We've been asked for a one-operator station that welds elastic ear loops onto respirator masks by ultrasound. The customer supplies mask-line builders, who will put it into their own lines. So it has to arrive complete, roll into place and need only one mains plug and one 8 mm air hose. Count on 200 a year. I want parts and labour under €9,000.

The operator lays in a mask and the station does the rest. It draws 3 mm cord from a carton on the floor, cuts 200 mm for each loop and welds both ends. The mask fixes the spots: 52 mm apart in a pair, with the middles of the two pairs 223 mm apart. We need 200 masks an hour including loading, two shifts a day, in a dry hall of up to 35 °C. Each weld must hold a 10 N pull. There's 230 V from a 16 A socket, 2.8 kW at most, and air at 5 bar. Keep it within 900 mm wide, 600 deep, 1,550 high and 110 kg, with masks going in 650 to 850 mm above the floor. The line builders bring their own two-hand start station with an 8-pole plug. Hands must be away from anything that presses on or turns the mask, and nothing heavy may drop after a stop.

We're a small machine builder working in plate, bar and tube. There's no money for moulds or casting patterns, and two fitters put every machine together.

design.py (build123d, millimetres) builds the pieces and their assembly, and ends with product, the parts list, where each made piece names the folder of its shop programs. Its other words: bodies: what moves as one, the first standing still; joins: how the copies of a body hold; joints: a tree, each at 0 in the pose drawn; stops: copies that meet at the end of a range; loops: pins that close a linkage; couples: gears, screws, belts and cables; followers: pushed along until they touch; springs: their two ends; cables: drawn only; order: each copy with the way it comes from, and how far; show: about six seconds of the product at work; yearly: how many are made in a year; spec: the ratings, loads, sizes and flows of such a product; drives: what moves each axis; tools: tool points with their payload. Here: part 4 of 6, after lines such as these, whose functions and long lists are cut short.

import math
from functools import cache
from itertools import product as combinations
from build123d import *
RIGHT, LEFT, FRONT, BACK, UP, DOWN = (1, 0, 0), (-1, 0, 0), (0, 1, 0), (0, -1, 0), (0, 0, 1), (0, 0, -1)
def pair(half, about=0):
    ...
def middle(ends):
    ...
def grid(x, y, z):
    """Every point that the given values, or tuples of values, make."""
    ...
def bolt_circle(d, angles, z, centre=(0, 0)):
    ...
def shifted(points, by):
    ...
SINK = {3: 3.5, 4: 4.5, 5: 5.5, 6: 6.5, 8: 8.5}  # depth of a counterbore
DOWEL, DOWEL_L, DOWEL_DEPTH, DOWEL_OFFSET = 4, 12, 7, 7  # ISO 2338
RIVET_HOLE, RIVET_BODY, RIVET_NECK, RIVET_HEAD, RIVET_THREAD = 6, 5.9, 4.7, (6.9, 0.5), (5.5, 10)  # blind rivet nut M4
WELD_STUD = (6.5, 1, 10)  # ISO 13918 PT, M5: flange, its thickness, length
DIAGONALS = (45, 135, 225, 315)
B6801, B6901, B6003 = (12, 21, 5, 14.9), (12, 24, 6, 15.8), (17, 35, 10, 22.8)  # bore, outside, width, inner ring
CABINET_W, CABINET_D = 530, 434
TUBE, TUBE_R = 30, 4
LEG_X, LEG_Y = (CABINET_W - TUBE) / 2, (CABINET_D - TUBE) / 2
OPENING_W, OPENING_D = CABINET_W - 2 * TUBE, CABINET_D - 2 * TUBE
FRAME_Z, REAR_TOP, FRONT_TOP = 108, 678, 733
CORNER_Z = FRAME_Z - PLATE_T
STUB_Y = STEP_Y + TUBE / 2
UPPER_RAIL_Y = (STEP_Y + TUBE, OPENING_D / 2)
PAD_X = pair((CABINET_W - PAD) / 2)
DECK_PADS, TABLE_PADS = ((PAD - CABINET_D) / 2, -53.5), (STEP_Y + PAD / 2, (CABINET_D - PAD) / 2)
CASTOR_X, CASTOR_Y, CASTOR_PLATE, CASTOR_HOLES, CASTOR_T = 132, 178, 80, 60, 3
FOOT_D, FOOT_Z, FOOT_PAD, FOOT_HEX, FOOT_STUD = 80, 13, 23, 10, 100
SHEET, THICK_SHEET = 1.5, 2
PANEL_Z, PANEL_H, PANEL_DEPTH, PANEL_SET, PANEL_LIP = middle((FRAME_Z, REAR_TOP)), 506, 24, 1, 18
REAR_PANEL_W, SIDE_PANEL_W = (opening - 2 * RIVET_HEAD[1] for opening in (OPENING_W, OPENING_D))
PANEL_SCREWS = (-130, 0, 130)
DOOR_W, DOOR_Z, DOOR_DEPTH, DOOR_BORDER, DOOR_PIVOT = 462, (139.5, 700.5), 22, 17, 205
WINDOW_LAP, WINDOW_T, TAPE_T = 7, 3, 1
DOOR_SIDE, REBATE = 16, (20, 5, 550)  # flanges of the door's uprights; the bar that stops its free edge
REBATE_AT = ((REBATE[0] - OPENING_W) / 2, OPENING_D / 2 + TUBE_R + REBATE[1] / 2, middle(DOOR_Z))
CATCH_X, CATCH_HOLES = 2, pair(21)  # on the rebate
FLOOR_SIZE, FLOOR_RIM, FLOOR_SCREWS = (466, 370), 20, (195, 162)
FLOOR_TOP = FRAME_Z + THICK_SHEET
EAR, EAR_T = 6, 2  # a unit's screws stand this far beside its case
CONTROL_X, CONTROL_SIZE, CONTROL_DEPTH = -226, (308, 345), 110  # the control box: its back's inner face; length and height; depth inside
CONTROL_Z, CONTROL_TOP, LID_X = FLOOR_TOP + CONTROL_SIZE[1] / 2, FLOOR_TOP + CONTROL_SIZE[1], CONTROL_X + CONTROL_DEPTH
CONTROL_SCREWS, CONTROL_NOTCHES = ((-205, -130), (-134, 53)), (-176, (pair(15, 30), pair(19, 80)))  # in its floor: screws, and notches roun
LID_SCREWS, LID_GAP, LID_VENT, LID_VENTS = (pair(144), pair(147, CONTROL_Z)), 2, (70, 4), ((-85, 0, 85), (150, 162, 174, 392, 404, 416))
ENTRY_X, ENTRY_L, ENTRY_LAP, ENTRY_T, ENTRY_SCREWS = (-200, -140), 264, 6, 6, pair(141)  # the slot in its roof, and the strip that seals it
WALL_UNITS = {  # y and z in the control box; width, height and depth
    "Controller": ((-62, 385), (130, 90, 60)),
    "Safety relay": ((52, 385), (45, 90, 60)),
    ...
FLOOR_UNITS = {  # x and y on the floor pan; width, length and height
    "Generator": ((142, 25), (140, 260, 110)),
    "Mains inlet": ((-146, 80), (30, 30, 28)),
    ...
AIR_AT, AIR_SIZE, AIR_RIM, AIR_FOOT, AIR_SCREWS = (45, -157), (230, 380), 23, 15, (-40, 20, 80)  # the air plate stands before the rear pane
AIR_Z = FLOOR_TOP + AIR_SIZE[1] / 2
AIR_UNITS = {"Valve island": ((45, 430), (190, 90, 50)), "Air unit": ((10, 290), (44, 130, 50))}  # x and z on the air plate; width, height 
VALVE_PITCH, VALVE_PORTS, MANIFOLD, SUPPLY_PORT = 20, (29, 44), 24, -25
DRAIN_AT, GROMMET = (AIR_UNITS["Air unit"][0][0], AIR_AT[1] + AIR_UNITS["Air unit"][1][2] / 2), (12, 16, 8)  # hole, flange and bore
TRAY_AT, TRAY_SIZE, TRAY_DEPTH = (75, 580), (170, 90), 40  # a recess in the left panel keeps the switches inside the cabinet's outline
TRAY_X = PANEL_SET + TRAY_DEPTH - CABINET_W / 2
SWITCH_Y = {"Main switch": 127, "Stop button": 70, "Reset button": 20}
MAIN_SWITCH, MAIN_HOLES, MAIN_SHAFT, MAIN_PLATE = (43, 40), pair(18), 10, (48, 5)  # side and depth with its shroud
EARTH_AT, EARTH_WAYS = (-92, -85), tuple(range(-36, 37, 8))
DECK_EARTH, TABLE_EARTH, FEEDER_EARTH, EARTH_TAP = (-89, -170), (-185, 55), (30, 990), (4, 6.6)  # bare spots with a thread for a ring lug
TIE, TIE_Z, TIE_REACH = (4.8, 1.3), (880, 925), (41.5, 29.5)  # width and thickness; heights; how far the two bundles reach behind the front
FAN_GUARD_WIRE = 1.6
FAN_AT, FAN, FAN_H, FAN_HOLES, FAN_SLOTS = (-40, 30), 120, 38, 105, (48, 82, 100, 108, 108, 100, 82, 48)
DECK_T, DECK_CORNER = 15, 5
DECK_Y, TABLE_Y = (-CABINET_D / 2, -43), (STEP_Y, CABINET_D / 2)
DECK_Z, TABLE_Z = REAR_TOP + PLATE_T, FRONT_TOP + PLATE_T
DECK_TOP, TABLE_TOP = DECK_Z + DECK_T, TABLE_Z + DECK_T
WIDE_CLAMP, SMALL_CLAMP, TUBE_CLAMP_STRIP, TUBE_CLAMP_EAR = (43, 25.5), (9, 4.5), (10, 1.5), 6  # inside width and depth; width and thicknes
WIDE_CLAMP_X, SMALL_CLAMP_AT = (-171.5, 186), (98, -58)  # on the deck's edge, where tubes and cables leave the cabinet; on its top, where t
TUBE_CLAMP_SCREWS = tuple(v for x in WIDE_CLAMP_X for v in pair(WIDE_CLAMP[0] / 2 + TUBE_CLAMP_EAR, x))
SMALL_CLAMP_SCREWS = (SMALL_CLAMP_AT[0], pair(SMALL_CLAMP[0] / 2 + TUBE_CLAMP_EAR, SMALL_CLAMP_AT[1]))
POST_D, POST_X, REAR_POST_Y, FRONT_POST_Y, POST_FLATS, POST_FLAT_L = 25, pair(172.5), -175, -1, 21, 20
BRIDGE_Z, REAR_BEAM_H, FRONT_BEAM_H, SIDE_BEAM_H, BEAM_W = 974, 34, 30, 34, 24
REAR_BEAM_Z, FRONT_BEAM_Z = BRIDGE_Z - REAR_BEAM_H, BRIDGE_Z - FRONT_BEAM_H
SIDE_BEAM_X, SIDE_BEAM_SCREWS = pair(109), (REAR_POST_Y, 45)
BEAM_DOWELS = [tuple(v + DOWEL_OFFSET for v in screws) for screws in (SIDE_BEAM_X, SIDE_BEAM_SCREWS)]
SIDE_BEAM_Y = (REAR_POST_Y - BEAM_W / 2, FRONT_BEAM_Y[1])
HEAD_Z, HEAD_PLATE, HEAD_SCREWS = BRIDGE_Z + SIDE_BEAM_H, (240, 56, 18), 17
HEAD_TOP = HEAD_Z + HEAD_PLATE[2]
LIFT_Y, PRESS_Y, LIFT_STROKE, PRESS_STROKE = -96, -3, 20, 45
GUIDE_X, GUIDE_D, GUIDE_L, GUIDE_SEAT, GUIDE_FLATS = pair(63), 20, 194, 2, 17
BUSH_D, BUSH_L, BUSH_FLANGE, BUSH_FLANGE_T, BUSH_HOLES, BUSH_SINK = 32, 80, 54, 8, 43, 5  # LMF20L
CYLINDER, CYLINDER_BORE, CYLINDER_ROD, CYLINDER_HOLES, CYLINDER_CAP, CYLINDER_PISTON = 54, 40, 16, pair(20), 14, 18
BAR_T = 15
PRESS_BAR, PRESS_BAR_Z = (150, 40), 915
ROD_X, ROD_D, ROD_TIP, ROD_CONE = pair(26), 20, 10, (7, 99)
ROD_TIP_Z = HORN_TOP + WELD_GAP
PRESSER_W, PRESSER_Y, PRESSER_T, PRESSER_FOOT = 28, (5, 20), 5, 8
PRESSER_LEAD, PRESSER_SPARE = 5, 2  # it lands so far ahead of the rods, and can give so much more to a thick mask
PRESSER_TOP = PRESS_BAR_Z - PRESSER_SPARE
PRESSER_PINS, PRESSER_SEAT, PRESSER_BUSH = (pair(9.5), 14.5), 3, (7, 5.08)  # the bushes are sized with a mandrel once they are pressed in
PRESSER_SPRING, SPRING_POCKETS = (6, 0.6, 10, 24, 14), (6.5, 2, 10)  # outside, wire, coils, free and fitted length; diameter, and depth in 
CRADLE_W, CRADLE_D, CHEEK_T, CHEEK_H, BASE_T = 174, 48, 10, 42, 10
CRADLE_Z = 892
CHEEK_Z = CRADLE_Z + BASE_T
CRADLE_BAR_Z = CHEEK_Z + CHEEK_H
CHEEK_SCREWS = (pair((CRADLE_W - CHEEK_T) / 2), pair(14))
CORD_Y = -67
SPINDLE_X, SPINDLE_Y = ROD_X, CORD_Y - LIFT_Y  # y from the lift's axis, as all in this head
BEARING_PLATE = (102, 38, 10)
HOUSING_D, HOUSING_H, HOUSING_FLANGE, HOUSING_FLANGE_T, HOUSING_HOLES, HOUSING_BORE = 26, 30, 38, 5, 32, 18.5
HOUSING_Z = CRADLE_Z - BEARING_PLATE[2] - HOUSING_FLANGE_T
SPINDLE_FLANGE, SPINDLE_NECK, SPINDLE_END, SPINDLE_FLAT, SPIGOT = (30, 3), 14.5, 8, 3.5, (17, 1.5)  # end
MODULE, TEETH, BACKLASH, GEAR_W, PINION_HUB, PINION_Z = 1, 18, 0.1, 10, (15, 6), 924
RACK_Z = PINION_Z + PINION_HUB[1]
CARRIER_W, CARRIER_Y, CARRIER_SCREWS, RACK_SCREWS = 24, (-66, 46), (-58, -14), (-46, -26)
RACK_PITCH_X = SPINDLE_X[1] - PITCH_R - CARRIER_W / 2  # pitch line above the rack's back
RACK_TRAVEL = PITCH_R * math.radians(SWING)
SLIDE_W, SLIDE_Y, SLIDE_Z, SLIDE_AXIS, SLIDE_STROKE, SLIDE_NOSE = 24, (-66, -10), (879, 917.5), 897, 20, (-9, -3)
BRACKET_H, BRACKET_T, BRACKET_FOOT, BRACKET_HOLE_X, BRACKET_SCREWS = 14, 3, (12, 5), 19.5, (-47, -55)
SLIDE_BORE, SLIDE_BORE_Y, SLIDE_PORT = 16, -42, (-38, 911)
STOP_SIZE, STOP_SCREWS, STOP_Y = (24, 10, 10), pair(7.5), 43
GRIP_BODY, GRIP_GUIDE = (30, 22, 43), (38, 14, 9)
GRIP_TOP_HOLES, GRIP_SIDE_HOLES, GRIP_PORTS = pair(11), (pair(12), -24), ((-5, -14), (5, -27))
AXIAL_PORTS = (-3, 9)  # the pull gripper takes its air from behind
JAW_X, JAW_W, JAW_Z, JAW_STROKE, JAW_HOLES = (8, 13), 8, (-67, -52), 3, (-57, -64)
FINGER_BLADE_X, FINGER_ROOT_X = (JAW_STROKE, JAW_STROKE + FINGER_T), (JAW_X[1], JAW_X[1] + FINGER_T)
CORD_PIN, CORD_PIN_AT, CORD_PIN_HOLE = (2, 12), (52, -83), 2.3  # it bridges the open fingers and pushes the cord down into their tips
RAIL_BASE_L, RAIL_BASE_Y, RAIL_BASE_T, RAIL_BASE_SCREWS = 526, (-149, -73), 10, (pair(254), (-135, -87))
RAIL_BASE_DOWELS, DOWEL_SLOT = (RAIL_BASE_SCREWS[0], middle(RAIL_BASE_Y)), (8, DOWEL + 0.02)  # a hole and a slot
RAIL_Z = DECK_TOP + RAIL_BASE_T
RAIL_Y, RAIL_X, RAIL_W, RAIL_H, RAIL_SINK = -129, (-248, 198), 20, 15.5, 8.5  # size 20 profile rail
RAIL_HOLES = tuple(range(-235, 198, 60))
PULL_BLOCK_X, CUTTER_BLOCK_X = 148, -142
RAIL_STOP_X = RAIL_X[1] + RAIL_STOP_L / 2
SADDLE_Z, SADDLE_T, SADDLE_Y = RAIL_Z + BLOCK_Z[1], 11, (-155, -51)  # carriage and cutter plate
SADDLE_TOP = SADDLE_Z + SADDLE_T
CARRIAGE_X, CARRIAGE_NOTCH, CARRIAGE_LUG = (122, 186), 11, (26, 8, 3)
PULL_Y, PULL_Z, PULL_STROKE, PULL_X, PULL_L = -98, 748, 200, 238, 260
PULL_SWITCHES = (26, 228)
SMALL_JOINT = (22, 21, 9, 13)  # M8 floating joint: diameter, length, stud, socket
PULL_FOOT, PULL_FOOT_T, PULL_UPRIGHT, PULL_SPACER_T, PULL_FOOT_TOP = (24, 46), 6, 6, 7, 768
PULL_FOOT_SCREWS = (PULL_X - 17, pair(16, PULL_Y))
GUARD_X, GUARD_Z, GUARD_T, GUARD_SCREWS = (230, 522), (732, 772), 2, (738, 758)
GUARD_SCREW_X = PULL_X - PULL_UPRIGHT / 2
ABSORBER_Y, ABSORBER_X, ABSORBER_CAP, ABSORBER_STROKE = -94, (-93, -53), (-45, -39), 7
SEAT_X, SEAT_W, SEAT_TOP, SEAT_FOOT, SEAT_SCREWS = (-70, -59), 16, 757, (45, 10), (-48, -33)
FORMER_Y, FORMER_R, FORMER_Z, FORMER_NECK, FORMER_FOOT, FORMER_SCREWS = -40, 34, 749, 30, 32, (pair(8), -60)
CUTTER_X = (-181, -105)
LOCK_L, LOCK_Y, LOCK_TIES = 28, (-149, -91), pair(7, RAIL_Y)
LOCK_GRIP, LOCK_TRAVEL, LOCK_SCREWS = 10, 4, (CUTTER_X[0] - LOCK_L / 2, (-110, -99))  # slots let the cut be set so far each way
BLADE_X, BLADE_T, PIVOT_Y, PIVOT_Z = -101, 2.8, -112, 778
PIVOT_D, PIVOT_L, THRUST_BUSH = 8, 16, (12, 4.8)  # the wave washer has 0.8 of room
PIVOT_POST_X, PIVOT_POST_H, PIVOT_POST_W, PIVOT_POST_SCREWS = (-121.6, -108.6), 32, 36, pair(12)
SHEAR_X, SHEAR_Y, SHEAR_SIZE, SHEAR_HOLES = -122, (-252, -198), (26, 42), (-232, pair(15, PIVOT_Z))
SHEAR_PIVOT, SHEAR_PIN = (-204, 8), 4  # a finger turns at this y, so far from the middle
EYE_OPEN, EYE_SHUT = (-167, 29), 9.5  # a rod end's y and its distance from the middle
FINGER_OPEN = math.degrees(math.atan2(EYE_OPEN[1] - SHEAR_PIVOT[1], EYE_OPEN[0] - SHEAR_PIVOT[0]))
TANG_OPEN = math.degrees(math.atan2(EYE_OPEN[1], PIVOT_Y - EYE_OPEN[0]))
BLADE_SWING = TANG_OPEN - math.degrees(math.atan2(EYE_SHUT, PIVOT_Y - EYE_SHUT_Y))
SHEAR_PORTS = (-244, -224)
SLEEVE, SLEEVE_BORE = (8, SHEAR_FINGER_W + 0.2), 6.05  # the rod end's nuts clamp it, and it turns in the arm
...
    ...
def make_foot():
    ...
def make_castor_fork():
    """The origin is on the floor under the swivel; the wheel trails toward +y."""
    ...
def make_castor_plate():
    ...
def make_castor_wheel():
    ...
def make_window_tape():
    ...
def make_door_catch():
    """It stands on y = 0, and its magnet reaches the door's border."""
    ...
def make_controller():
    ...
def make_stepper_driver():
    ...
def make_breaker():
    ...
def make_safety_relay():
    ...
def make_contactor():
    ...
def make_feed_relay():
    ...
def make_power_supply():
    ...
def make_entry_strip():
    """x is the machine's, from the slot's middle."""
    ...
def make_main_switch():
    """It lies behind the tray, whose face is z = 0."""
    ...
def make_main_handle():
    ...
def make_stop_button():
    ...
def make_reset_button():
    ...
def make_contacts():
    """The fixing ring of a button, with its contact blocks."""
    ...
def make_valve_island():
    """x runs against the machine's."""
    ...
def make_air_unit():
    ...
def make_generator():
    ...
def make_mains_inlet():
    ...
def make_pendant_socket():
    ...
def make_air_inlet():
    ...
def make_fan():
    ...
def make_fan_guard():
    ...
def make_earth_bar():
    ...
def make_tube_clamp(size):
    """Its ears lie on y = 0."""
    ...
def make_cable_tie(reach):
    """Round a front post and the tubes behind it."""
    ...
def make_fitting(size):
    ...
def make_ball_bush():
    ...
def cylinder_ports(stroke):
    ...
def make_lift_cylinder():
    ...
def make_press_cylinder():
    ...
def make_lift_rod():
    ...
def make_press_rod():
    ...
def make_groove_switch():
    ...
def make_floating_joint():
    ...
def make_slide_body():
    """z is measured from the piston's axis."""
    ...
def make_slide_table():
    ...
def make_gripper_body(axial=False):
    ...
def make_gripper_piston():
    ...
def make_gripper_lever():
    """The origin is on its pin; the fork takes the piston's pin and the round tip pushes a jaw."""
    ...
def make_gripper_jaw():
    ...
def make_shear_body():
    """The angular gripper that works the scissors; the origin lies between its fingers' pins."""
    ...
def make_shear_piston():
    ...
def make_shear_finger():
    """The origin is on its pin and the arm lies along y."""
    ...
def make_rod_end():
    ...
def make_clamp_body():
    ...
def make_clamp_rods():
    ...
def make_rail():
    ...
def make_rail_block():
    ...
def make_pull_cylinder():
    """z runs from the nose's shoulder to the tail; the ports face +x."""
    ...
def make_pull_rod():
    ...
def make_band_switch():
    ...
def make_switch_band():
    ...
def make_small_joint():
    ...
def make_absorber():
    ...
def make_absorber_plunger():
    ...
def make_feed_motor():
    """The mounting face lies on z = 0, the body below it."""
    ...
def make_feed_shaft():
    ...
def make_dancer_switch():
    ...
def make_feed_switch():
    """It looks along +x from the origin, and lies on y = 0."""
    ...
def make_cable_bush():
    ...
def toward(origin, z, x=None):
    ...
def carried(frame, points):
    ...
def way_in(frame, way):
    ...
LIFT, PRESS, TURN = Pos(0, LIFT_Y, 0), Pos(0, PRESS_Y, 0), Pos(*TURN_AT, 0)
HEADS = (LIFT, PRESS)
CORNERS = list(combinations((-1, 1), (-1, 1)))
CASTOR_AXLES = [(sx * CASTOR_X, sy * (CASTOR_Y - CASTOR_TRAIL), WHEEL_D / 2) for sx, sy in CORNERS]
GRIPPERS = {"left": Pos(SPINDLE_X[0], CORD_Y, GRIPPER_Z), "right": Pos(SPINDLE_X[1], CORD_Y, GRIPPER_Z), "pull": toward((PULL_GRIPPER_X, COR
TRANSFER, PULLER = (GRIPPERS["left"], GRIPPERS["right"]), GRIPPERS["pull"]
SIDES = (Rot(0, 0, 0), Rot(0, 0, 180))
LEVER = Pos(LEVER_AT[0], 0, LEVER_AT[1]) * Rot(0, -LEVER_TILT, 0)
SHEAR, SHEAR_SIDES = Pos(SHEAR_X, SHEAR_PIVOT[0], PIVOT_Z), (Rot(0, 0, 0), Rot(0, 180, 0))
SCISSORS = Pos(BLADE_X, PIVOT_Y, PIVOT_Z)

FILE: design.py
BLADE = toward((0, 0, 0), LEFT, (0, math.cos(math.radians(BLADE_SWING)), -math.sin(math.radians(BLADE_SWING))))
EYES = [(BLADE_X - s * BLADE_T / 2, EYE_OPEN[0], PIVOT_Z + s * EYE_OPEN[1]) for s in (1, -1)]
TANGS = [(0, -math.cos(math.radians(TANG_OPEN)), s * math.sin(math.radians(TANG_OPEN))) for s in (1, -1)]
CLAMP = Pos(CLAMP_X, CLAMP_Y, CLAMP_Z)
PULL = toward((PULL_X, PULL_Y, PULL_Z), RIGHT, FRONT)
ABSORBER = toward((0, ABSORBER_Y, PULL_Z), RIGHT, FRONT)
FEED_MOTOR = toward((MOTOR_X, FEEDER_Y[0], FEED_Z), FRONT, RIGHT)
WHEEL_Y = pair(WHEEL_FACE / 2, FEED_WHEEL_Y)
DOOR = toward((0, CABINET_D / 2 - PANEL_SET, middle(DOOR_Z)), BACK, RIGHT)
DOOR_HINGE = (DOOR_PIVOT, LEG_Y)
DOOR_GAP = (FRAME_Z + TUBE + RIVET_HEAD[1], FRONT_TOP - TUBE - RIVET_HEAD[1])
SPRING_X = PINCH_X + AXLE_PROFILE[0][0] / 2
STOP_TIP = LIFT_Y + SLIDE_NOSE[1] + RACK_TRAVEL
STOP_Z = CHEEK_Z + STOP_SIZE[2] / 2
SCISSOR_SCREW, PINCH_SCREW, PULLEY_SCREW, IDLER_SCREW = (PIVOT_D, PIVOT_L, 6, 11, 13, 5.5), *[(6, length, 5, 9.5, 10, 4.5) for length in (16, 10, 30)]  # ISO 7379
PRESSER_SCREW = (5, PRESS_BAR_Z + BAR_T + PRESSER_LEAD - PRESSER_TOP + PRESSER_SEAT, 4, PRESSER_FOOT - PRESSER_SEAT, 8, 4)
PRESSER_SPRING_AT = (0, PRESS_Y + PRESSER_PINS[1], PRESSER_TOP - SPRING_POCKETS[1])
BRIDGE_TAB_AT = Pos(POST_X[0], SIDE_BEAM_Y[0], BRIDGE_Z)
CATCH_AT = (REBATE_AT[0] + CATCH_X, REBATE_AT[1] + REBATE[1] / 2, REBATE_AT[2])
CLIPS = [TURN * Pos(x, middle(NEST_HOLES[1]), DISC_TOP + THICK_SHEET) * side for x, side in zip(pair(NEST_HOLES[0]), SIDES)]
HOME_FACE = (TURN_AT[0] + HOME_AT[0], TURN_AT[1] + HOME_AT[1], DISC_Z - 1)


def on_wall(name):
    return toward((CONTROL_X, *WALL_UNITS[name][0]), RIGHT, FRONT)


def on_floor(name):
    return Pos(*FLOOR_UNITS[name][0], FLOOR_TOP)


def on_air_plate(name):
    x, z = AIR_UNITS[name][0]
    return toward((x, AIR_AT[1], z), FRONT, LEFT)


def on_tray(name):
    return toward((TRAY_X, SWITCH_Y[name], TRAY_AT[1]), LEFT, BACK)


def pinch_at(y):
    return toward((PINCH_X, y, FEED_Z), FRONT, RIGHT)


def jaw_screws(frame, sides):
    return [(carried(frame, grid(s * FINGER_ROOT_X[1], 0, JAW_HOLES)), way_in(frame, (-s, 0, 0))) for s in sides]


def gripper_elbows(frame):
    return [frame * toward((x, GRIP_BODY[1] / 2, z), FRONT, UP) for x, z in GRIP_PORTS]


SMALL_ELBOWS = [*[p for frame in TRANSFER for p in gripper_elbows(frame)],
                *[toward((s * SLIDE_W / 2, LIFT_Y + SLIDE_PORT[0], SLIDE_PORT[1]), (s, 0, 0), FRONT) for s in (-1, 1)],
                *[toward((SHEAR_X, y, PIVOT_Z + SHEAR_SIZE[1] / 2), UP, LEFT) for y in SHEAR_PORTS],
                *[toward((CLAMP_X, WALL_Y[1] + CLAMP_SIZE[1], z), FRONT, LEFT) for z in CLAMP_PORTS]]
LARGE_ELBOWS = [head * Pos(0, 0, HEAD_TOP) * toward(p, LEFT, way) for head, stroke, way in ((LIFT, LIFT_STROKE, FRONT), (PRESS, PRESS_STROKE, BACK)) for p in cylinder_ports(stroke)]
SMALL_FITTINGS = [PULLER * Pos(x, 0, 0) for x in AXIAL_PORTS]
AIR_UNIT_PORTS = [((side * AIR_UNITS["Air unit"][1][0] / 2, 0, AIR_UNITS["Air unit"][1][2] / 2), (side, 0, 0)) for side in (1, -1)]  # inlet and outlet, and the ways that they face
ISLAND_PORT = (-AIR_UNITS["Valve island"][1][0] / 2, SUPPLY_PORT, MANIFOLD / 2)
SUPPLY_FITTINGS = [*[on_air_plate("Air unit") * toward(*port) for port in AIR_UNIT_PORTS], on_air_plate("Valve island") * toward(ISLAND_PORT, LEFT)]
REED_SWITCHES = [head * Pos(CYLINDER / 2 - 2, y, HEAD_TOP + CYLINDER_CAP + z) for head, stroke in zip(HEADS, (LIFT_STROKE, PRESS_STROKE)) for y, z in ((-12, 0), (12, stroke))]

# Each set of dowels: their middles, and the pieces that they are pressed into.
DOWELS = {
    "deck": (grid(*RAIL_BASE_DOWELS, DECK_TOP), ["Deck-1"] * 2),
    "beams": (grid(*BEAM_DOWELS, BRIDGE_Z), ["Rear beam-1", "Front beam-1"] * 2),
    "side beams": (grid(SIDE_BEAM_X, (LIFT_Y, PRESS_Y), HEAD_Z), ["Side beam-1"] * 2 + ["Side beam-2"] * 2),
    "cradle": (grid(CHEEK_SCREWS[0], LIFT_Y, CHEEK_Z), ["Cradle base-1"] * 2),
    "cheeks": (grid(CHEEK_SCREWS[0], LIFT_Y + DOWEL_OFFSET, CRADLE_BAR_Z), ["Cheek-1", "Cheek-2"]),
}

# Each set of rivet nuts and clinch nuts: the piece that holds it, the nuts' seats and the way that they face.
RIVET_NUTS = [*[(f"Rear leg-{k}", [(s * OPENING_W / 2, -LEG_Y, PANEL_Z + z) for z in PANEL_SCREWS], (-s, 0, 0)) for k, s in ((1, -1), (2, 1))],
              *[(name, [(sx * LEG_X, sy * OPENING_D / 2, PANEL_Z + z) for z in PANEL_SCREWS], (0, -sy, 0)) for name, (sx, sy) in zip(("Rear leg-1", "Catch leg-1", "Rear leg-2", "Hinge leg-1"), CORNERS)],
              ("Door rail-1", [(*DOOR_HINGE, FRAME_Z + TUBE)], UP), ("Door rail-2", [(*DOOR_HINGE, FRONT_TOP - TUBE)], DOWN)]
WALL_EARS, FLOOR_EARS, AIR_EARS = ([p for unit in units.values() for p in ears(*unit)] for units in (WALL_UNITS, FLOOR_UNITS, AIR_UNITS))
CLINCH_NUTS = [("Floor pan-1", grid(*CONTROL_SCREWS, FRAME_Z) + grid(AIR_SCREWS, AIR_AT[1] - AIR_FOOT, FRAME_Z) + [(*p, FRAME_Z) for p in FLOOR_EARS], DOWN),
               ("Control box-1", [(CONTROL_X - THICK_SHEET, *p) for p in WALL_EARS] + grid(CONTROL_X - THICK_SHEET, *LID_SCREWS), LEFT),
               ("Control box-1", grid(middle(ENTRY_X), ENTRY_SCREWS, CONTROL_TOP - THICK_SHEET), DOWN),
               ("Air plate-1", [(x, AIR_AT[1] - THICK_SHEET, z) for x, z in AIR_EARS], BACK)]

# The earth studs on sheets and frame, and the earth screws in the anodised plates: the piece, the foot and the way that it faces
PANEL_INSIDE = (CABINET_W / 2 - PANEL_SET - SHEET, CABINET_D / 2 - PANEL_SET - SHEET)
EARTH_STUDS = [("Control box-1", (CONTROL_X, -105, 130), RIGHT), ("Switch panel-1", (-PANEL_INSIDE[0], -150, 500), RIGHT), ("Side panel-1", (PANEL_INSIDE[0], -125, 180), LEFT),
               ("Rear panel-1", (-80, -PANEL_INSIDE[1], 180), FRONT), ("Door-1", (DOOR_PIVOT - 35, LEG_Y, DOOR_Z[0] + THICK_SHEET), UP),
               ("Rear rail-2", (-60, -OPENING_D / 2, REAR_TOP - TUBE / 2), FRONT)]
EARTH_SEATS = [Pos(*EARTH_AT, FLOOR_TOP), *[toward(foot, way) * Pos(0, 0, WELD_STUD[1]) for _, foot, way in EARTH_STUDS]]
EARTH_SCREWS = [toward((*DECK_EARTH, DECK_Z), DOWN), toward((*TABLE_EARTH, TABLE_Z), DOWN), toward((FEEDER_EARTH[0], FEEDER_Y[1], FEEDER_EARTH[1]), FRONT)]

# Each set of screws: its size, then the places of the heads' seats with the way that they go in.
SCREWS = {
    "Castor screw": ("ISO4762 M6x12", [(grid(pair(CASTOR_HOLES / 2, sx * CASTOR_X), pair(CASTOR_HOLES / 2, sy * CASTOR_Y), CORNER_Z - CASTOR_T), UP) for sx, sy in CORNERS]),
    "Rear panel screw": ("ISO7380 M4x12", [([(s * (REAR_PANEL_W / 2 - SHEET), -LEG_Y, PANEL_Z + z) for z in PANEL_SCREWS], (s, 0, 0)) for s in (-1, 1)]),
    "Side panel screw": ("ISO7380 M4x12", [([(sx * LEG_X, sy * (SIDE_PANEL_W / 2 - SHEET), PANEL_Z + z) for z in PANEL_SCREWS], (0, sy, 0)) for sx, sy in CORNERS]),
    "Door screw, thread lock": ("ISO7380 M4x16", [([(*DOOR_HINGE, DOOR_GAP[0] + DOOR_BUSH_PROFILE[-1][1])], DOWN), ([(*DOOR_HINGE, DOOR_GAP[1] - DOOR_BUSH_PROFILE[-1][1])], UP)]),
    "Catch screw": ("ISO7380 M4x6", [(shifted(grid(0, EAR_T, CATCH_HOLES), CATCH_AT), BACK)]),
    "Main switch screw": ("ISO7380 M4x16", [(carried(on_tray("Main switch"), grid(MAIN_HOLES, MAIN_HOLES, MAIN_PLATE[1])), RIGHT)]),
    "Floor screw": ("ISO4762 M5x12", [(grid(pair(FLOOR_SCREWS[0]), y, FLOOR_TOP), DOWN) for y in pair(FLOOR_SCREWS[1])]),
    "Control box screw": ("ISO7380 M4x6", [(grid(*CONTROL_SCREWS, FLOOR_TOP + THICK_SHEET), DOWN)]),
    "Lid screw": ("ISO7380 M4x8", [(grid(LID_X + THICK_SHEET, *LID_SCREWS), LEFT)]),
    "Entry strip screw": ("ISO7380 M4x6", [(grid(middle(ENTRY_X), ENTRY_SCREWS, CONTROL_TOP + EAR_T), DOWN)]),
    "Air plate screw": ("ISO7380 M4x6", [(grid(AIR_SCREWS, AIR_AT[1] - AIR_FOOT, FLOOR_TOP + THICK_SHEET), DOWN)]),
    "Air unit screw": ("ISO7380 M4x6", [([(x, AIR_AT[1] + EAR_T, z) for x, z in AIR_EARS], BACK)]),
    "Wall unit screw": ("ISO7380 M4x6", [([(CONTROL_X + EAR_T, *p) for p in WALL_EARS], LEFT)]),
    "Floor unit screw": ("ISO7380 M4x6", [([(*p, FLOOR_TOP + EAR_T) for p in FLOOR_EARS], DOWN)]),
    "Earth stud screw": ("ISO4762 M5x12", [([(*EARTH_AT, FRAME_Z)], UP)]),
    "Earth screw": ("ISO7380 M4x6", [(carried(place, [(0, 0, 0.5)]), way_in(place, DOWN)) for place in EARTH_SCREWS]),
    "Fan screw": ("ISO4762 M4x45", [(grid(pair(FAN_HOLES / 2, FAN_AT[0]), pair(FAN_HOLES / 2, FAN_AT[1]), FLOOR_TOP + FAN_H + FAN_GUARD_WIRE), DOWN)]),
    "Deck screw": ("ISO4762 M8x16", [(grid(PAD_X, DECK_PADS, DECK_TOP - SINK[8]), DOWN)]),
    "Tube clamp screw": ("ISO7380 M3x8", [(grid(TUBE_CLAMP_SCREWS, DECK_Y[1] + TUBE_CLAMP_STRIP[1], DECK_Z + DECK_T / 2), BACK), (grid(*SMALL_CLAMP_SCREWS, DECK_TOP + TUBE_CLAMP_STRIP[1]), DOWN)]),
    "Table screw": ("ISO4762 M8x16", [(grid(PAD_X, TABLE_PADS, TABLE_TOP - SINK[8]), DOWN)]),
    "Rear post screw": ("ISO4762 M8x20", [(grid(POST_X, REAR_POST_Y, DECK_Z + SINK[8]), UP)]),
    "Front post screw": ("ISO4762 M8x20", [(grid(POST_X, FRONT_POST_Y, TABLE_Z + SINK[8]), UP)]),
    "Rear hanger screw": ("ISO4762 M8x20", [(grid(HANGER_X, PRESS_Y + HANGER_Y[0], DECK_TOP - SINK[8]), DOWN)]),
    "Front hanger screw": ("ISO4762 M8x20", [(grid(HANGER_X, PRESS_Y + HANGER_Y[1], TABLE_TOP - SINK[8]), DOWN)]),
    "Hanger bar screw": ("ISO4762 M8x25", [(carried(PRESS, grid(HANGER_X, HANGER_Y, HANGER_Z + SINK[8])), UP)]),
    "Stack ring screw": ("ISO4762 M5x35", [(bolt_circle(STACK_SCREWS, DIAGONALS, STACK_TOP + STACK_RING[1] + STACK_RING[2], (0, PRESS_Y)), DOWN)]),
    "Turner screw": ("ISO4762 M6x20", [(carried(TURN, grid(*TURN_FLANGE_SCREWS, TABLE_TOP - SINK[6])), DOWN)]),
    "Turner flange screw": ("ISO4762 M4x16", [(bolt_circle(TURN_TOP_SCREWS, DIAGONALS, TABLE_Z - SINK[4], TURN_AT), DOWN)]),
    "Motor plate screw": ("ISO4762 M4x12", [(bolt_circle(TURN_SCREWS, DIAGONALS, STEPPER_Z + 2 + SINK[4], TURN_AT), UP)]),
    "Stepper screw": ("ISO4762 M5x20", [(carried(TURN, grid(STEPPER_HOLES, STEPPER_HOLES, STEPPER_Z - 10)), UP)]),
    "Turntable screw": ("ISO10642 M4x12", [(bolt_circle(DISC_SCREWS, DIAGONALS, DISC_TOP, TURN_AT), DOWN)]),
    "Nest screw, thread lock": ("ISO7380 M3x6", [(carried(TURN, [(*p, DISC_TOP + THICK_SHEET + CLIP_T) for p in NEST_SCREWS]), DOWN)]),
    "Apron screw": ("ISO10642 M4x12", [(grid(*APRON_SCREWS, TABLE_TOP + APRON_T[0]), DOWN)]),
    "Rear beam screw": ("ISO4762 M8x40", [(grid(POST_X, REAR_POST_Y, BRIDGE_Z - SINK[8]), DOWN)]),
    "Front beam screw": ("ISO4762 M8x35", [(grid(POST_X, FRONT_POST_Y, BRIDGE_Z - SINK[8]), DOWN)]),
    "Side beam screw": ("ISO4762 M8x40", [(grid(SIDE_BEAM_X, SIDE_BEAM_SCREWS, HEAD_Z - SINK[8]), DOWN)]),
    "Cylinder plate screw": ("ISO4762 M6x25", [(carried(h, grid(SIDE_BEAM_X, pair(HEAD_SCREWS), HEAD_TOP - SINK[6])), DOWN) for h in HEADS]),
    "Cylinder screw": ("ISO4762 M6x25", [(carried(h, grid(CYLINDER_HOLES, CYLINDER_HOLES, HEAD_Z + SINK[6])), UP) for h in HEADS]),
    "Bush screw": ("ISO4762 M5x16", [(bolt_circle(BUSH_HOLES, DIAGONALS, HEAD_Z - BUSH_FLANGE_T + BUSH_SINK, (x, y)), UP) for y in (LIFT_Y, PRESS_Y) for x in GUIDE_X]),
    "Lift shaft screw, thread lock": ("ISO4762 M8x16", [(grid(GUIDE_X, LIFT_Y, CRADLE_BAR_Z + SINK[8]), UP)]),
    "Press shaft screw, thread lock": ("ISO4762 M8x16", [(grid(GUIDE_X, PRESS_Y, PRESS_BAR_Z + SINK[8]), UP)]),
    "Pressure rod screw, thread lock": ("ISO4762 M8x16", [(grid(ROD_X, PRESS_Y, PRESS_BAR_Z + BAR_T - SINK[8]), DOWN)]),
    "Cradle bar screw": ("ISO4762 M4x20", [(carried(LIFT, grid(*CHEEK_SCREWS, CRADLE_BAR_Z + BAR_T - SINK[4])), DOWN)]),
    "Cradle base screw": ("ISO4762 M4x16", [(carried(LIFT, grid(*CHEEK_SCREWS, CRADLE_Z + SINK[4])), UP)]),
    "Housing screw": ("ISO4762 M3x25", [(carried(LIFT, housing_holes(HOUSING_Z)), UP)]),
    "Bracket screw": ("ISO4762 M4x12", [(grid(pair(BRACKET_HOLE_X), LIFT_Y - CRADLE_D / 2 - BRACKET_FOOT[1], SLIDE_AXIS), FRONT)]),
    "Slide screw": ("ISO7380 M3x10", [(carried(LIFT, grid(s * (SLIDE_W / 2 + BRACKET_T), BRACKET_SCREWS, SLIDE_AXIS)), (-s, 0, 0)) for s in (-1, 1)]),
    "Carrier screw": ("ISO4762 M4x12", [(carried(LIFT, grid(0, CARRIER_SCREWS, RACK_Z + GEAR_W - SINK[4])), DOWN)]),
    "Rack screw": ("ISO7380 M3x12", [(carried(LIFT, grid(s * (CARRIER_W / 2 + RACK_PITCH_X + MODULE), RACK_SCREWS, RACK_Z + GEAR_W / 2)), (-s, 0, 0)) for s in (-1, 1)]),
    "Stop block screw": ("ISO4762 M3x16", [(carried(LIFT, grid(STOP_SCREWS, STOP_Y, CHEEK_Z + STOP_SIZE[2])), DOWN)]),
    "Stop screw, thread lock": ("ISO4026 M5x35", [([(0, STOP_TIP + 35, STOP_Z)], BACK)]),
    "Pinion screw, thread lock": ("ISO4026 M3x4", [(grid(SPINDLE_X, CORD_Y - SPINDLE_FLAT - 4, PINION_Z + PINION_HUB[1] / 2), FRONT)]),
    "Spindle screw, thread lock": ("ISO4762 M4x10", [(carried(g, grid(GRIP_TOP_HOLES, 0, SPINDLE_FLANGE[1])), DOWN) for g in TRANSFER]),
    "Finger screw": ("ISO7380 M3x10", jaw_screws(TRANSFER[0], (1, -1)) + jaw_screws(TRANSFER[1], (1, -1)) + jaw_screws(PULLER, (1, -1))),
    "Rail base screw": ("ISO4762 M6x16", [(grid(*RAIL_BASE_SCREWS, RAIL_Z - SINK[6]), DOWN)]),
    "Rail screw": ("ISO4762 M5x16", [(grid(RAIL_HOLES, RAIL_Y, RAIL_Z + RAIL_H - RAIL_SINK), DOWN)]),
    "Rail stop screw": ("ISO4762 M5x16", [([(RAIL_STOP_X, RAIL_Y, RAIL_Z + RAIL_H - RAIL_SINK)], DOWN)]),
    "Carriage screw": ("ISO4762 M5x12", [(block_holes(PULL_BLOCK_X, SADDLE_TOP - SINK[5]), DOWN)]),
    "Pull gripper screw": ("ISO7380 M3x30", [(pull_gripper_holes(SADDLE_TOP + GRIP_BODY[1]), DOWN)]),
    "Cylinder foot screw": ("ISO4762 M5x20", [(grid(*PULL_FOOT_SCREWS, RAIL_Z + PULL_SPACER_T + PULL_FOOT_T), DOWN)]),
    "Guard screw": ("ISO7380 M3x8", [(grid(GUARD_SCREW_X, PULL_Y + s * (PULL_FOOT[1] / 2 + GUARD_T), GUARD_SCREWS), (0, -s, 0)) for s in (-1, 1)]),
    "Seat screw": ("ISO4762 M5x12", [(grid(SEAT_SCREWS, ABSORBER_Y, RAIL_Z + SEAT_FOOT[1] - SINK[5]), DOWN)]),
    "Former screw": ("ISO7380 M4x8", [(grid(*FORMER_SCREWS, DECK_TOP + THICK_SHEET), DOWN)]),
    "Cutter plate screw": ("ISO4762 M5x12", [(block_holes(CUTTER_BLOCK_X, SADDLE_TOP - SINK[5]), DOWN)]),
    "Lock screw": ("ISO4762 M5x20", [(grid(*LOCK_SCREWS, RAIL_Z + LOCK_GRIP + 1), DOWN)]),
    "Lock tie screw": ("ISO4762 M4x30", [(grid(CUTTER_X[0] - 21, LOCK_TIES, SADDLE_Z + SADDLE_T / 2), RIGHT)]),
    "Wall screw": ("ISO4762 M4x16", [(grid(WALL_SCREWS, middle(WALL_Y), SADDLE_Z + SINK[4]) + lower_jaw_holes(SADDLE_Z + SINK[4]), UP)]),
    "Mount screw": ("ISO4762 M5x16", [(grid(middle(MOUNT_X), MOUNT_SCREWS, SADDLE_TOP + 8), DOWN)]),
    "Pivot post screw": ("ISO4762 M4x35", [(pivot_post_holes(SADDLE_TOP + 26), DOWN)]),
    "Angular gripper screw": ("ISO4762 M4x35", [(grid(SHEAR_X + SHEAR_SIZE[0] / 2, *SHEAR_HOLES), LEFT)]),
    "Clamp cylinder screw": ("ISO4762 M3x20", [(grid(CLAMP_X, WALL_Y[1] + CLAMP_SIZE[1] - SINK[3], CLAMP_HOLES), BACK)]),
    "Upper jaw screw": ("ISO4762 M3x10", [([(CLAMP_X + x, CLAMP_Y, UPPER_JAW_Z[1] + SINK[3]) for x in CLAMP_JAW_SCREWS], UP)]),
    "Cord guide screw": ("ISO7380 M4x30", [(grid(GUIDE_AT[0], WALL_Y[1] + CORD_GUIDE[1], GUIDE_AT[1]), BACK)]),
    "Feeder screw": ("ISO4762 M6x20", [(grid(FEEDER_SCREWS[0], FEEDER_Y[0] + SINK[6], FEEDER_SCREWS[1]), FRONT)]),
    "Feed motor screw": ("ISO4762 M4x45", [(motor_holes(FEEDER_Y[0] - GEARHEAD_L), FRONT)]),
    "Feed wheel screw, thread lock": ("ISO4026 M4x6", [([(MOTOR_SHAFT[2] + 6, WHEEL_Y[0] - FEED_HUB[1] / 2, FEED_Z)], LEFT)]),

    "Axle screw": ("ISO4762 M4x12", [([(PINCH_X, PINCH_LEVER_Y - PINCH_LEVER[1] + 5, FEED_Z)], FRONT)]),
    "Spring screw, thread lock": ("ISO4026 M6x6", [([(SPRING_X + PINCH_SPRING[4] + 6, middle(FEEDER_Y), FEED_Z)], LEFT)]),
    "Feed switch screw": ("ISO4762 M3x12", [([(FEED_SWITCH_SCREW[0], FEEDER_Y[1] + 7, FEED_SWITCH_SCREW[1])], BACK)]),
    "Tab screw": ("ISO7380 M3x8", [(shifted(grid(*TAB_SCREWS, THICK_SHEET), (TAB_X, FEEDER_Y[0], FEEDER_TOP)), DOWN), (carried(BRIDGE_TAB_AT, grid(*BRIDGE_TAB_SCREWS, THICK_SHEET)), DOWN)]),
    "Arm screw": ("ISO7380 M4x16", [(grid(FEEDER_W / 2 + ARM_T, middle(FEEDER_Y), ARM_SCREWS), LEFT)]),
    "Arm clamp screw": ("ISO4762 M3x12", [([(FEEDER_W / 2 + ARM_T / 2, middle(FEEDER_Y) - ARM_W / 2 + SINK[3], ARM_CLAMP_Z)], FRONT)]),
    "Dancer head screw": ("ISO4762 M4x20", [(grid(DANCER_SCREWS, DANCER_Y, DANCER_TOP_Z + DANCER_H / 2), BACK)]),
    "Dancer set screw": ("ISO4026 M4x4", [(grid(DANCER_RODS, DANCER_Y + DANCER_ROD / 2 + 4, z + DANCER_H / 2), BACK) for z in (DANCER_TOP_Z, *DANCER_STOPS)]),
}


def screws(name):
    size, sets = SCREWS[name]
    return [place * make_screw(size) for points, way in sets for place in facing(points, tuple(-v for v in way))]


if __name__ == "__main__":
    assembly = Compound(children=[
        *[Pos(x, -LEG_Y, PANEL_Z) * Rot(0, 0, a) * make_rear_leg() for x, a in zip(pair(LEG_X), (90, 180))],  # Rear leg
        Pos(LEG_X, LEG_Y, middle((FRAME_Z, FRONT_TOP))) * make_front_leg(),  # Hinge leg-1
        Pos(-LEG_X, LEG_Y, middle((FRAME_Z, FRONT_TOP))) * make_front_leg(),  # Catch leg-1
        Pos(REBATE_AT) * make_door_rebate(),  # Door rebate-1
        *[toward((0, -LEG_Y, z), RIGHT, UP) * make_rear_rail() for z in (FRAME_Z + TUBE / 2, REAR_TOP - TUBE / 2)],  # Rear rail
        *[toward((0, LEG_Y, z), RIGHT, way) * make_door_rail() for z, way in ((FRAME_Z + TUBE / 2, UP), (FRONT_TOP - TUBE / 2, DOWN))],  # Door rail
        *[toward(p, FRONT, UP) * make_side_rail() for p in grid(pair(LEG_X), 0, (FRAME_Z + TUBE / 2, REAR_TOP - TUBE / 2))],  # Side rail
        *[toward((x, middle(UPPER_RAIL_Y), FRONT_TOP - TUBE / 2), FRONT, UP) * make_upper_rail() for x in pair(LEG_X)],  # Upper rail
        *[Pos(x, STUB_Y, middle((REAR_TOP, FRONT_TOP))) * make_stub() for x in pair(LEG_X)],  # Stub
        *[toward((sx * LEG_X, sy * LEG_Y, CORNER_Z if sx == sy else FRAME_Z), (0, 0, sx * sy), (sx, 0, 0)) * make_corner_plate() for sx, sy in CORNERS],  # Corner plate
        *[Pos(p) * make_pad() for p in grid(PAD_X, DECK_PADS, REAR_TOP) + grid(PAD_X, TABLE_PADS, FRONT_TOP)],  # Pad
        *[Pos(p) * make_foot() for p in grid(pair(LEG_X), pair(LEG_Y), FOOT_Z)],  # Levelling foot
        *[Pos(p) * make_nut(16, 24, 14.8) for p in grid(pair(LEG_X), pair(LEG_Y), CORNER_Z - 14.8)],  # Foot nut
        *[Pos(sx * CASTOR_X, sy * CASTOR_Y, 0) * make_castor_plate() for sx, sy in CORNERS],  # Castor plate
        *[Pos(sx * CASTOR_X, sy * CASTOR_Y, 0) * Rot(0, 0, 90 + 90 * sy) * make_castor_fork() for sx, sy in CORNERS],  # Castor fork
        *[toward(axle, RIGHT, UP) * make_castor_wheel() for axle in CASTOR_AXLES],  # Castor wheel
        toward((0, PANEL_SET - CABINET_D / 2, PANEL_Z), FRONT, RIGHT) * make_rear_panel(),  # Rear panel-1
        toward((CABINET_W / 2 - PANEL_SET, 0, PANEL_Z), LEFT, FRONT) * make_side_panel(),  # Side panel-1
        toward((PANEL_SET - CABINET_W / 2, 0, PANEL_Z), RIGHT, FRONT) * make_switch_panel(),  # Switch panel-1
        toward((TRAY_X + SHEET, *TRAY_AT), LEFT, BACK) * make_switch_tray(),  # Switch tray-1
        on_tray("Main switch") * make_main_switch(),  # Main switch-1
        on_tray("Main switch") * make_main_handle(),  # Main switch handle-1
        on_tray("Stop button") * make_stop_button(),  # Stop button-1
        on_tray("Stop button") * make_contacts(),  # Stop contacts-1
        on_tray("Reset button") * make_reset_button(),  # Reset button-1
        on_tray("Reset button") * make_contacts(),  # Reset contact-1
        DOOR * make_door(),  # Door-1
        DOOR * Pos(0, 0, THICK_SHEET) * make_window_tape(),  # Window tape-1
        DOOR * Pos(0, 0, THICK_SHEET + TAPE_T) * make_window(),  # Window-1
        *[toward((*DOOR_HINGE, z), way) * make_door_bush() for z, way in zip(DOOR_GAP, (UP, DOWN))],  # Door bush
        Pos(CATCH_AT) * make_door_catch(),  # Door catch-1
        Pos(0, 0, FRAME_Z) * make_floor_pan(),  # Floor pan-1
        toward((CONTROL_X - THICK_SHEET, 0, CONTROL_Z), RIGHT, FRONT) * make_control_box(),  # Control box-1
        toward((LID_X, 0, CONTROL_Z), RIGHT, FRONT) * make_control_lid(),  # Control lid-1
        *[toward(p, RIGHT, FRONT) * make_standoff() for p in grid(CONTROL_X, *LID_SCREWS)],  # Lid standoff
        Pos(middle(ENTRY_X), 0, CONTROL_TOP) * make_entry_strip(),  # Entry strip-1
        toward((*AIR_AT, AIR_Z), BACK, RIGHT) * make_air_plate(),  # Air plate-1
        on_air_plate("Valve island") * make_valve_island(),  # Valve island-1
        on_air_plate("Air unit") * make_air_unit(),  # Air unit-1
        *[place * make_fitting(SUPPLY_FITTING) for place in SUPPLY_FITTINGS],  # Supply fitting
        Pos(*DRAIN_AT, FRAME_Z) * make_grommet(),  # Drain grommet-1
        on_wall("Controller") * make_controller(),  # Controller-1
        on_wall("Stepper driver") * make_stepper_driver(),  # Stepper driver-1
        on_wall("Breaker") * make_breaker(),  # Breaker-1
        on_wall("Branch breaker") * make_breaker(),  # Branch breaker-1
        on_wall("Safety relay") * make_safety_relay(),  # Safety relay-1
        on_wall("Contactor") * make_contactor(),  # Contactor-1
        on_wall("Feed relay") * make_feed_relay(),  # Feed relay-1
        on_wall("Power supply") * make_power_supply(),  # Power supply-1
        on_floor("Generator") * make_generator(),  # Generator-1
        on_floor("Mains inlet") * make_mains_inlet(),  # Mains inlet-1
        on_floor("Pendant socket") * make_pendant_socket(),  # Pendant socket-1
        on_floor("Air inlet") * make_air_inlet(),  # Air inlet-1
        Pos(*FAN_AT, FLOOR_TOP) * make_fan(),  # Fan-1
        *[Pos(p) * make_nut(4, 7, 3.2) for p in grid(pair(FAN_HOLES / 2, FAN_AT[0]), pair(FAN_HOLES / 2, FAN_AT[1]), FRAME_Z - 3.2)],  # Fan nut
        Pos(*FAN_AT, FLOOR_TOP + FAN_H) * make_fan_guard(),  # Fan guard-1
        on_wall("Earth bar") * make_earth_bar(),  # Earth bar-1
        on_floor("Bonding bar") * make_earth_bar(),  # Bonding bar-1
        *[place * make_lug_washer() for place in EARTH_SCREWS],  # Lug washer
        *[toward(foot, way) * make_weld_stud() for _, foot, way in EARTH_STUDS],  # Earth stud
        *[place * make_toothed_washer() for place in EARTH_SEATS],  # Toothed washer
        *[place * Pos(0, 0, 0.6) * make_nut(5, 8, 4.7) for place in EARTH_SEATS],  # Earth nut
        *[place * make_rivet_nut() for _, points, way in RIVET_NUTS for place in facing(points, way)],  # Rivet nut
        *[place * make_clinch_nut() for _, points, way in CLINCH_NUTS for place in facing(points, way)],  # Clinch nut
        *[Pos(POST_X[0], FRONT_POST_Y, z) * make_cable_tie(TIE_REACH[0]) for z in TIE_Z],  # Left cable tie
        *[Pos(x, DECK_Y[1], DECK_Z + DECK_T / 2) * make_tube_clamp(WIDE_CLAMP) for x in WIDE_CLAMP_X],  # Wide tube clamp
        toward((*SMALL_CLAMP_AT, DECK_TOP), RIGHT, FRONT) * make_tube_clamp(SMALL_CLAMP),  # Small tube clamp-1
        *[Pos(POST_X[1], FRONT_POST_Y, z) * make_cable_tie(TIE_REACH[1]) for z in TIE_Z],  # Right cable tie
        Pos(0, 0, DECK_Z) * make_deck(),  # Deck-1
        Pos(0, 0, TABLE_Z) * make_table(),  # Table-1
        *[Pos(x, REAR_POST_Y, DECK_TOP) * make_rear_post() for x in POST_X],  # Rear post
        *[Pos(x, FRONT_POST_Y, TABLE_TOP) * make_front_post() for x in POST_X],  # Front post
        Pos(0, REAR_POST_Y, REAR_BEAM_Z) * make_rear_beam(),  # Rear beam-1
        Pos(0, 0, FRONT_BEAM_Z) * make_front_beam(),  # Front beam-1
        *[Pos(x, 0, BRIDGE_Z) * make_side_beam() for x in SIDE_BEAM_X],  # Side beam
        *[head * Pos(0, 0, HEAD_Z) * make_cylinder_plate() for head in HEADS],  # Cylinder plate
        *[head * Pos(x, 0, HEAD_Z) * make_ball_bush() for head in HEADS for x in GUIDE_X],  # Ball bush
        LIFT * Pos(0, 0, HEAD_TOP) * make_lift_cylinder(),  # Lift cylinder-1
        LIFT * Pos(0, 0, HEAD_TOP) * make_lift_rod(),  # Lift rod-1
        PRESS * Pos(0, 0, HEAD_TOP) * make_press_cylinder(),  # Press cylinder-1
        PRESS * Pos(0, 0, HEAD_TOP) * make_press_rod(),  # Press rod-1
        *[place * make_groove_switch() for place in REED_SWITCHES],  # Reed switch
        *[head * Pos(0, 0, z + BAR_T) * make_floating_joint() for head, z in zip(HEADS, (CRADLE_BAR_Z, PRESS_BAR_Z))],  # Floating joint
        *[head * Pos(x, 0, z + BAR_T - GUIDE_SEAT) * make_guide_shaft() for head, z in zip(HEADS, (CRADLE_BAR_Z, PRESS_BAR_Z)) for x in GUIDE_X],  # Guide shaft
        PRESS * Pos(0, 0, PRESS_BAR_Z) * make_press_bar(),  # Press bar-1
        *[PRESS * Pos(x, 0, ROD_TIP_Z) * make_pressure_rod() for x in ROD_X],  # Pressure rod
        PRESS * Pos(0, 0, PRESSER_TOP) * make_presser(),  # Presser-1
        *[PRESS * Pos(p) * make_presser_bush() for p in grid(*PRESSER_PINS, PRESS_BAR_Z)],  # Presser bush
        *[PRESS * Pos(p) * make_shoulder_screw(*PRESSER_SCREW) for p in grid(*PRESSER_PINS, PRESSER_TOP - PRESSER_SEAT)],  # Presser screw
        Pos(PRESSER_SPRING_AT) * make_presser_spring(),  # Presser spring-1
        LIFT * Pos(0, 0, CRADLE_BAR_Z) * make_cradle_bar(),  # Cradle bar-1
        *[LIFT * Pos(x, 0, CHEEK_Z) * make_cheek() for x in CHEEK_SCREWS[0]],  # Cheek
        LIFT * Pos(0, 0, CRADLE_Z) * make_cradle_base(),  # Cradle base-1
        LIFT * Pos(0, 0, CRADLE_Z - BEARING_PLATE[2]) * make_bearing_plate(),  # Bearing plate-1
        *[Pos(x, CORD_Y, HOUSING_Z) * side * make_bearing_housing() for x, side in zip(SPINDLE_X, SIDES[::-1])],  # Bearing housing
        *[Pos(p) * make_outer_ring(B6801) for p in grid(SPINDLE_X, CORD_Y, (HOUSING_Z, HOUSING_Z + HOUSING_H - B6801[2]))],  # Spindle bearing outer
        *[Pos(p) * make_inner_ring(B6801) for p in grid(SPINDLE_X, CORD_Y, (HOUSING_Z, HOUSING_Z + HOUSING_H - B6801[2]))],  # Spindle bearing inner
        *[frame * make_spindle() for frame in TRANSFER],  # Spindle
        *[Pos(x, CORD_Y, HOUSING_Z + HOUSING_H + 0.05) * make_circlip(12) for x in SPINDLE_X],  # Spindle circlip
        *[Pos(x, CORD_Y, PINION_Z) * make_pinion() for x in SPINDLE_X],  # Pinion
        *[LIFT * Pos(s * CARRIER_W / 2, 0, RACK_Z + GEAR_W / 2) * Rot(0, 90 - 90 * s, 0) * make_rack() for s in (-1, 1)],  # Rack
        LIFT * Pos(0, 0, RACK_Z) * make_rack_carrier(),  # Rack carrier-1
        LIFT * Pos(0, 0, SLIDE_AXIS) * make_slide_body(),  # Slide cylinder-1
        LIFT * Pos(0, 0, SLIDE_AXIS) * make_slide_table(),  # Slide table-1
        *[LIFT * Pos(s * SLIDE_W / 2, -CRADLE_D / 2, SLIDE_AXIS) * Rot(0, 90 - 90 * s, 0) * make_slide_bracket() for s in (-1, 1)],  # Slide bracket
        LIFT * Pos(0, STOP_Y, CHEEK_Z) * make_stop_block(),  # Stop block-1
        *[frame * make_gripper_body() for frame in TRANSFER],  # Transfer gripper
        PULLER * make_gripper_body(True),  # Pull gripper-1
        *[frame * make_gripper_piston() for frame in GRIPPERS.values()],  # Gripper piston
        *[frame * side * LEVER * make_gripper_lever() for frame in GRIPPERS.values() for side in SIDES],  # Gripper lever
        *[frame * side * make_gripper_jaw() for frame in GRIPPERS.values() for side in SIDES],  # Gripper jaw
        *[frame * make_right_finger() for frame in TRANSFER],  # Right finger
        *[frame * make_left_finger() for frame in TRANSFER],  # Left finger
        *[frame * toward((-FINGER_BLADE_X[0] - 1, *CORD_PIN_AT), RIGHT) * make_cord_pin() for frame in TRANSFER],  # Cord pin
        PULLER * make_right_pull_finger(),  # Right pull finger-1
        PULLER * make_left_pull_finger(),  # Left pull finger-1
        Pos(0, 0, DECK_TOP) * make_rail_base(),  # Rail base-1
        Pos(0, RAIL_Y, RAIL_Z) * make_rail(),  # Profile rail-1
        *[Pos(x, RAIL_Y, RAIL_Z) * make_rail_block() for x in (CUTTER_BLOCK_X, PULL_BLOCK_X)],  # Rail block
        Pos(RAIL_STOP_X, RAIL_Y, RAIL_Z) * make_rail_stop(),  # Rail stop-1
        Pos(0, 0, SADDLE_Z) * make_carriage(),  # Carriage-1
        Pos(PULL_X, PULL_Y, RAIL_Z) * make_foot_spacer(),  # Foot spacer-1
        Pos(PULL_X, PULL_Y, RAIL_Z + PULL_SPACER_T) * make_cylinder_foot(),  # Cylinder foot-1
        PULL * make_pull_cylinder(),  # Pull cylinder-1
        PULL * make_pull_rod(),  # Pull rod-1
        *[PULL * Pos(0, 0, z) * Rot(0, a, 0) * make_band_switch() for z, a in zip(PULL_SWITCHES, (0, 180))],  # Pull reed switch
        *[PULL * Pos(0, 0, z) * make_switch_band() for z in PULL_SWITCHES],  # Switch band
        PULL * Pos(0, 0, -PULL_UPRIGHT - 6) * make_nut(22, 30, 6),  # Nose nut-1
        PULL * Pos(0, 0, CARRIAGE_X[1] - PULL_X) * make_small_joint(),  # Pull joint-1
        PULL * Pos(0, 0, CARRIAGE_X[1] + SMALL_JOINT[1] - PULL_X) * make_nut(8, 13, 4),  # Pull rod nut-1
        toward((middle(GUARD_X), PULL_Y, GUARD_Z[1]), DOWN, RIGHT) * make_guard(),  # Guard-1
        PULL * Pos(0, 0, PULL_L + 2) * make_guard_rest(),  # Guard rest-1
        Pos(SEAT_X[0], ABSORBER_Y, RAIL_Z) * make_absorber_seat(),  # Absorber seat-1
        ABSORBER * make_absorber(),  # Shock absorber-1
        ABSORBER * make_absorber_plunger(),  # Absorber plunger-1
        ABSORBER * Pos(0, 0, SEAT_X[1]) * make_nut(10, 16, 5),  # Absorber nut-1
        Pos(0, FORMER_Y, DECK_TOP) * make_cord_former(),  # Cord former-1
        Pos(0, 0, SADDLE_Z) * make_cutter_plate(),  # Cutter plate-1
        Pos(0, 0, RAIL_Z) * make_cutter_lock(),  # Cutter lock-1
        *[Pos(p) * make_lock_washer() for p in grid(*LOCK_SCREWS, RAIL_Z + LOCK_GRIP)],  # Lock washer
        Pos(0, 0, SADDLE_TOP) * make_scissor_mount(),  # Scissor mount-1
        Pos(0, 0, SADDLE_TOP) * make_pivot_post(),  # Pivot post-1
        SHEAR * make_shear_body(),  # Angular gripper-1
        SHEAR * make_shear_piston(),  # Angular gripper piston-1
        *[SHEAR * side * Pos(0, 0, SHEAR_PIVOT[1]) * Rot(FINGER_OPEN, 0, 0) * make_shear_finger() for side in SHEAR_SIDES],  # Angular gripper arm
        *[SCISSORS * side * BLADE * make_blade() for side in SHEAR_SIDES],  # Scissor blade
        *[toward(eye, tang, RIGHT) * make_rod_end() for eye, tang in zip(EYES, TANGS)],  # Rod end
        *[toward((SHEAR_X - SLEEVE[1] / 2, *eye[1:]), RIGHT) * make_pivot_sleeve() for eye in EYES],  # Pivot sleeve
        *[toward((SHEAR_X + s * SLEEVE[1] / 2, *eye[1:]), (s, 0, 0)) * make_nut(6, 10, 3) for eye in EYES for s in (1, -1)],  # Rod end nut, thread lock
        *[toward((BLADE_X + s * BLADE_T, PIVOT_Y, PIVOT_Z), (s, 0, 0)) * make_thrust_bush() for s in (-1, 1)],  # Thrust bush
        toward((BLADE_X + BLADE_T + THRUST_BUSH[1], PIVOT_Y, PIVOT_Z), RIGHT) * make_wave_washer(),  # Wave washer-1
        toward((PIVOT_POST_X[1], PIVOT_Y, PIVOT_Z), RIGHT) * make_shoulder_screw(*SCISSOR_SCREW),  # Scissor pivot-1
        Pos(0, 0, SADDLE_TOP) * make_clamp_wall(),  # Clamp wall-1
        CLAMP * make_clamp_body(),  # Clamp cylinder-1
        CLAMP * make_clamp_rods(),  # Clamp rods-1
        Pos(CLAMP_X, 0, CLAMP_PLATE_Z[0]) * make_upper_jaw(),  # Upper clamp plate-1
        Pos(CLAMP_X, 0, SADDLE_TOP) * make_lower_jaw(),  # Lower clamp plate-1
        *[toward((x, WALL_Y[1], GUIDE_AT[1]), FRONT) * make_cord_guide() for x in GUIDE_AT[0]],  # Cord guide
        Pos(0, FEEDER_Y[0], REAR_BEAM_Z) * make_feeder_plate(),  # Feeder plate-1
        FEED_MOTOR * make_feed_motor(),  # Feed motor-1
        FEED_MOTOR * Pos(-MOTOR_X, 0, 0) * make_feed_shaft(),  # Feed motor shaft-1
        toward((0, WHEEL_Y[0] - FEED_HUB[1], FEED_Z), FRONT, RIGHT) * make_feed_wheel(),  # Feed wheel-1
        pinch_at(WHEEL_Y[0]) * make_pinch_wheel(),  # Pinch wheel-1
        pinch_at(AXLE_Y) * make_pinch_axle(),  # Pinch axle-1
        *[pinch_at(y) * make_outer_ring(B6901) for y in (WHEEL_Y[0], WHEEL_Y[1] - B6901[2])],  # Pinch bearing outer
        *[pinch_at(y) * make_inner_ring(B6901) for y in (WHEEL_Y[0], WHEEL_Y[1] - B6901[2])],  # Pinch bearing inner
        pinch_at(WHEEL_Y[1] + 0.05) * make_circlip(12),  # Pinch circlip-1
        Pos(PINCH_X, PINCH_LEVER_Y, PINCH_PIVOT_Z) * make_pinch_lever(),  # Pinch lever-1
        toward((PINCH_X, FEEDER_Y[0], PINCH_PIVOT_Z), BACK) * make_lever_spacer(),  # Lever spacer-1
        toward((PINCH_X, FEEDER_Y[0], PINCH_PIVOT_Z), BACK) * make_shoulder_screw(*PINCH_SCREW),  # Lever pivot-1
        toward((SPRING_X, middle(FEEDER_Y), FEED_Z), RIGHT) * make_pinch_spring(),  # Pinch spring-1
        toward((IDLER_X, FEEDER_Y[1] + PULLEY_PLAY, FEED_Z), FRONT) * make_idler(),  # Idler-1

        toward((IDLER_X, FEEDER_Y[1], FEED_Z), FRONT) * make_shoulder_screw(*IDLER_SCREW),  # Idler pivot-1
        BRIDGE_TAB_AT * make_bridge_eyelet(),  # Bridge eyelet-1
        Pos(FEED_SWITCH_AT[0], FEEDER_Y[1], FEED_SWITCH_AT[1]) * make_feed_switch(),  # Feed switch-1
        toward((FEEDER_HOLES[1][1], FEEDER_Y[1], FEEDER_HOLES[1][2]), FRONT) * make_cable_bush(),  # Cable bush-1
        Pos(TAB_X, FEEDER_Y[0], FEEDER_TOP) * make_eyelet_tab(),  # Eyelet tab-1
        Pos(FEEDER_W / 2, middle(FEEDER_Y), ARM_Z[0]) * make_guide_arm(),  # Guide arm-1
        toward((FEEDER_W / 2 + ARM_T, middle(FEEDER_Y), SPOOL_Z), LEFT) * make_spool_rod(),  # Spool rod-1
        Pos(0, DANCER_Y, DANCER_TOP_Z) * make_dancer_head(),  # Dancer head-1
        *[Pos(x, DANCER_Y, DANCER_STOPS[0]) * make_dancer_rod() for x in DANCER_RODS],  # Dancer rod
        Pos(0, DANCER_Y, DANCER_STOPS[0]) * make_dancer_stop(),  # Lower dancer stop-1
        Pos(0, DANCER_Y, DANCER_STOPS[1]) * make_dancer_stop(),  # Upper dancer stop-1
        Pos(0, DANCER_Y, DANCER_SWITCH_Z) * make_dancer_switch(),  # Dancer switch-1
        Pos(0, DANCER_Y, SLIDER_Z) * make_dancer_weight(),  # Dancer weight-1
        toward((0, DANCER_Y + DANCER_D / 2 + PULLEY_PLAY, SLIDER_Z), FRONT) * make_dancer_pulley(),  # Dancer pulley-1
        toward((0, DANCER_Y + DANCER_D / 2, SLIDER_Z), FRONT) * make_shoulder_screw(*PULLEY_SCREW),  # Pulley pivot-1
        *[PRESS * Pos(x, HANGER_Y[0], HANGER_TOP) * make_rear_hanger() for x in HANGER_X],  # Rear hanger
        *[PRESS * Pos(x, HANGER_Y[1], HANGER_TOP) * make_front_hanger() for x in HANGER_X],  # Front hanger
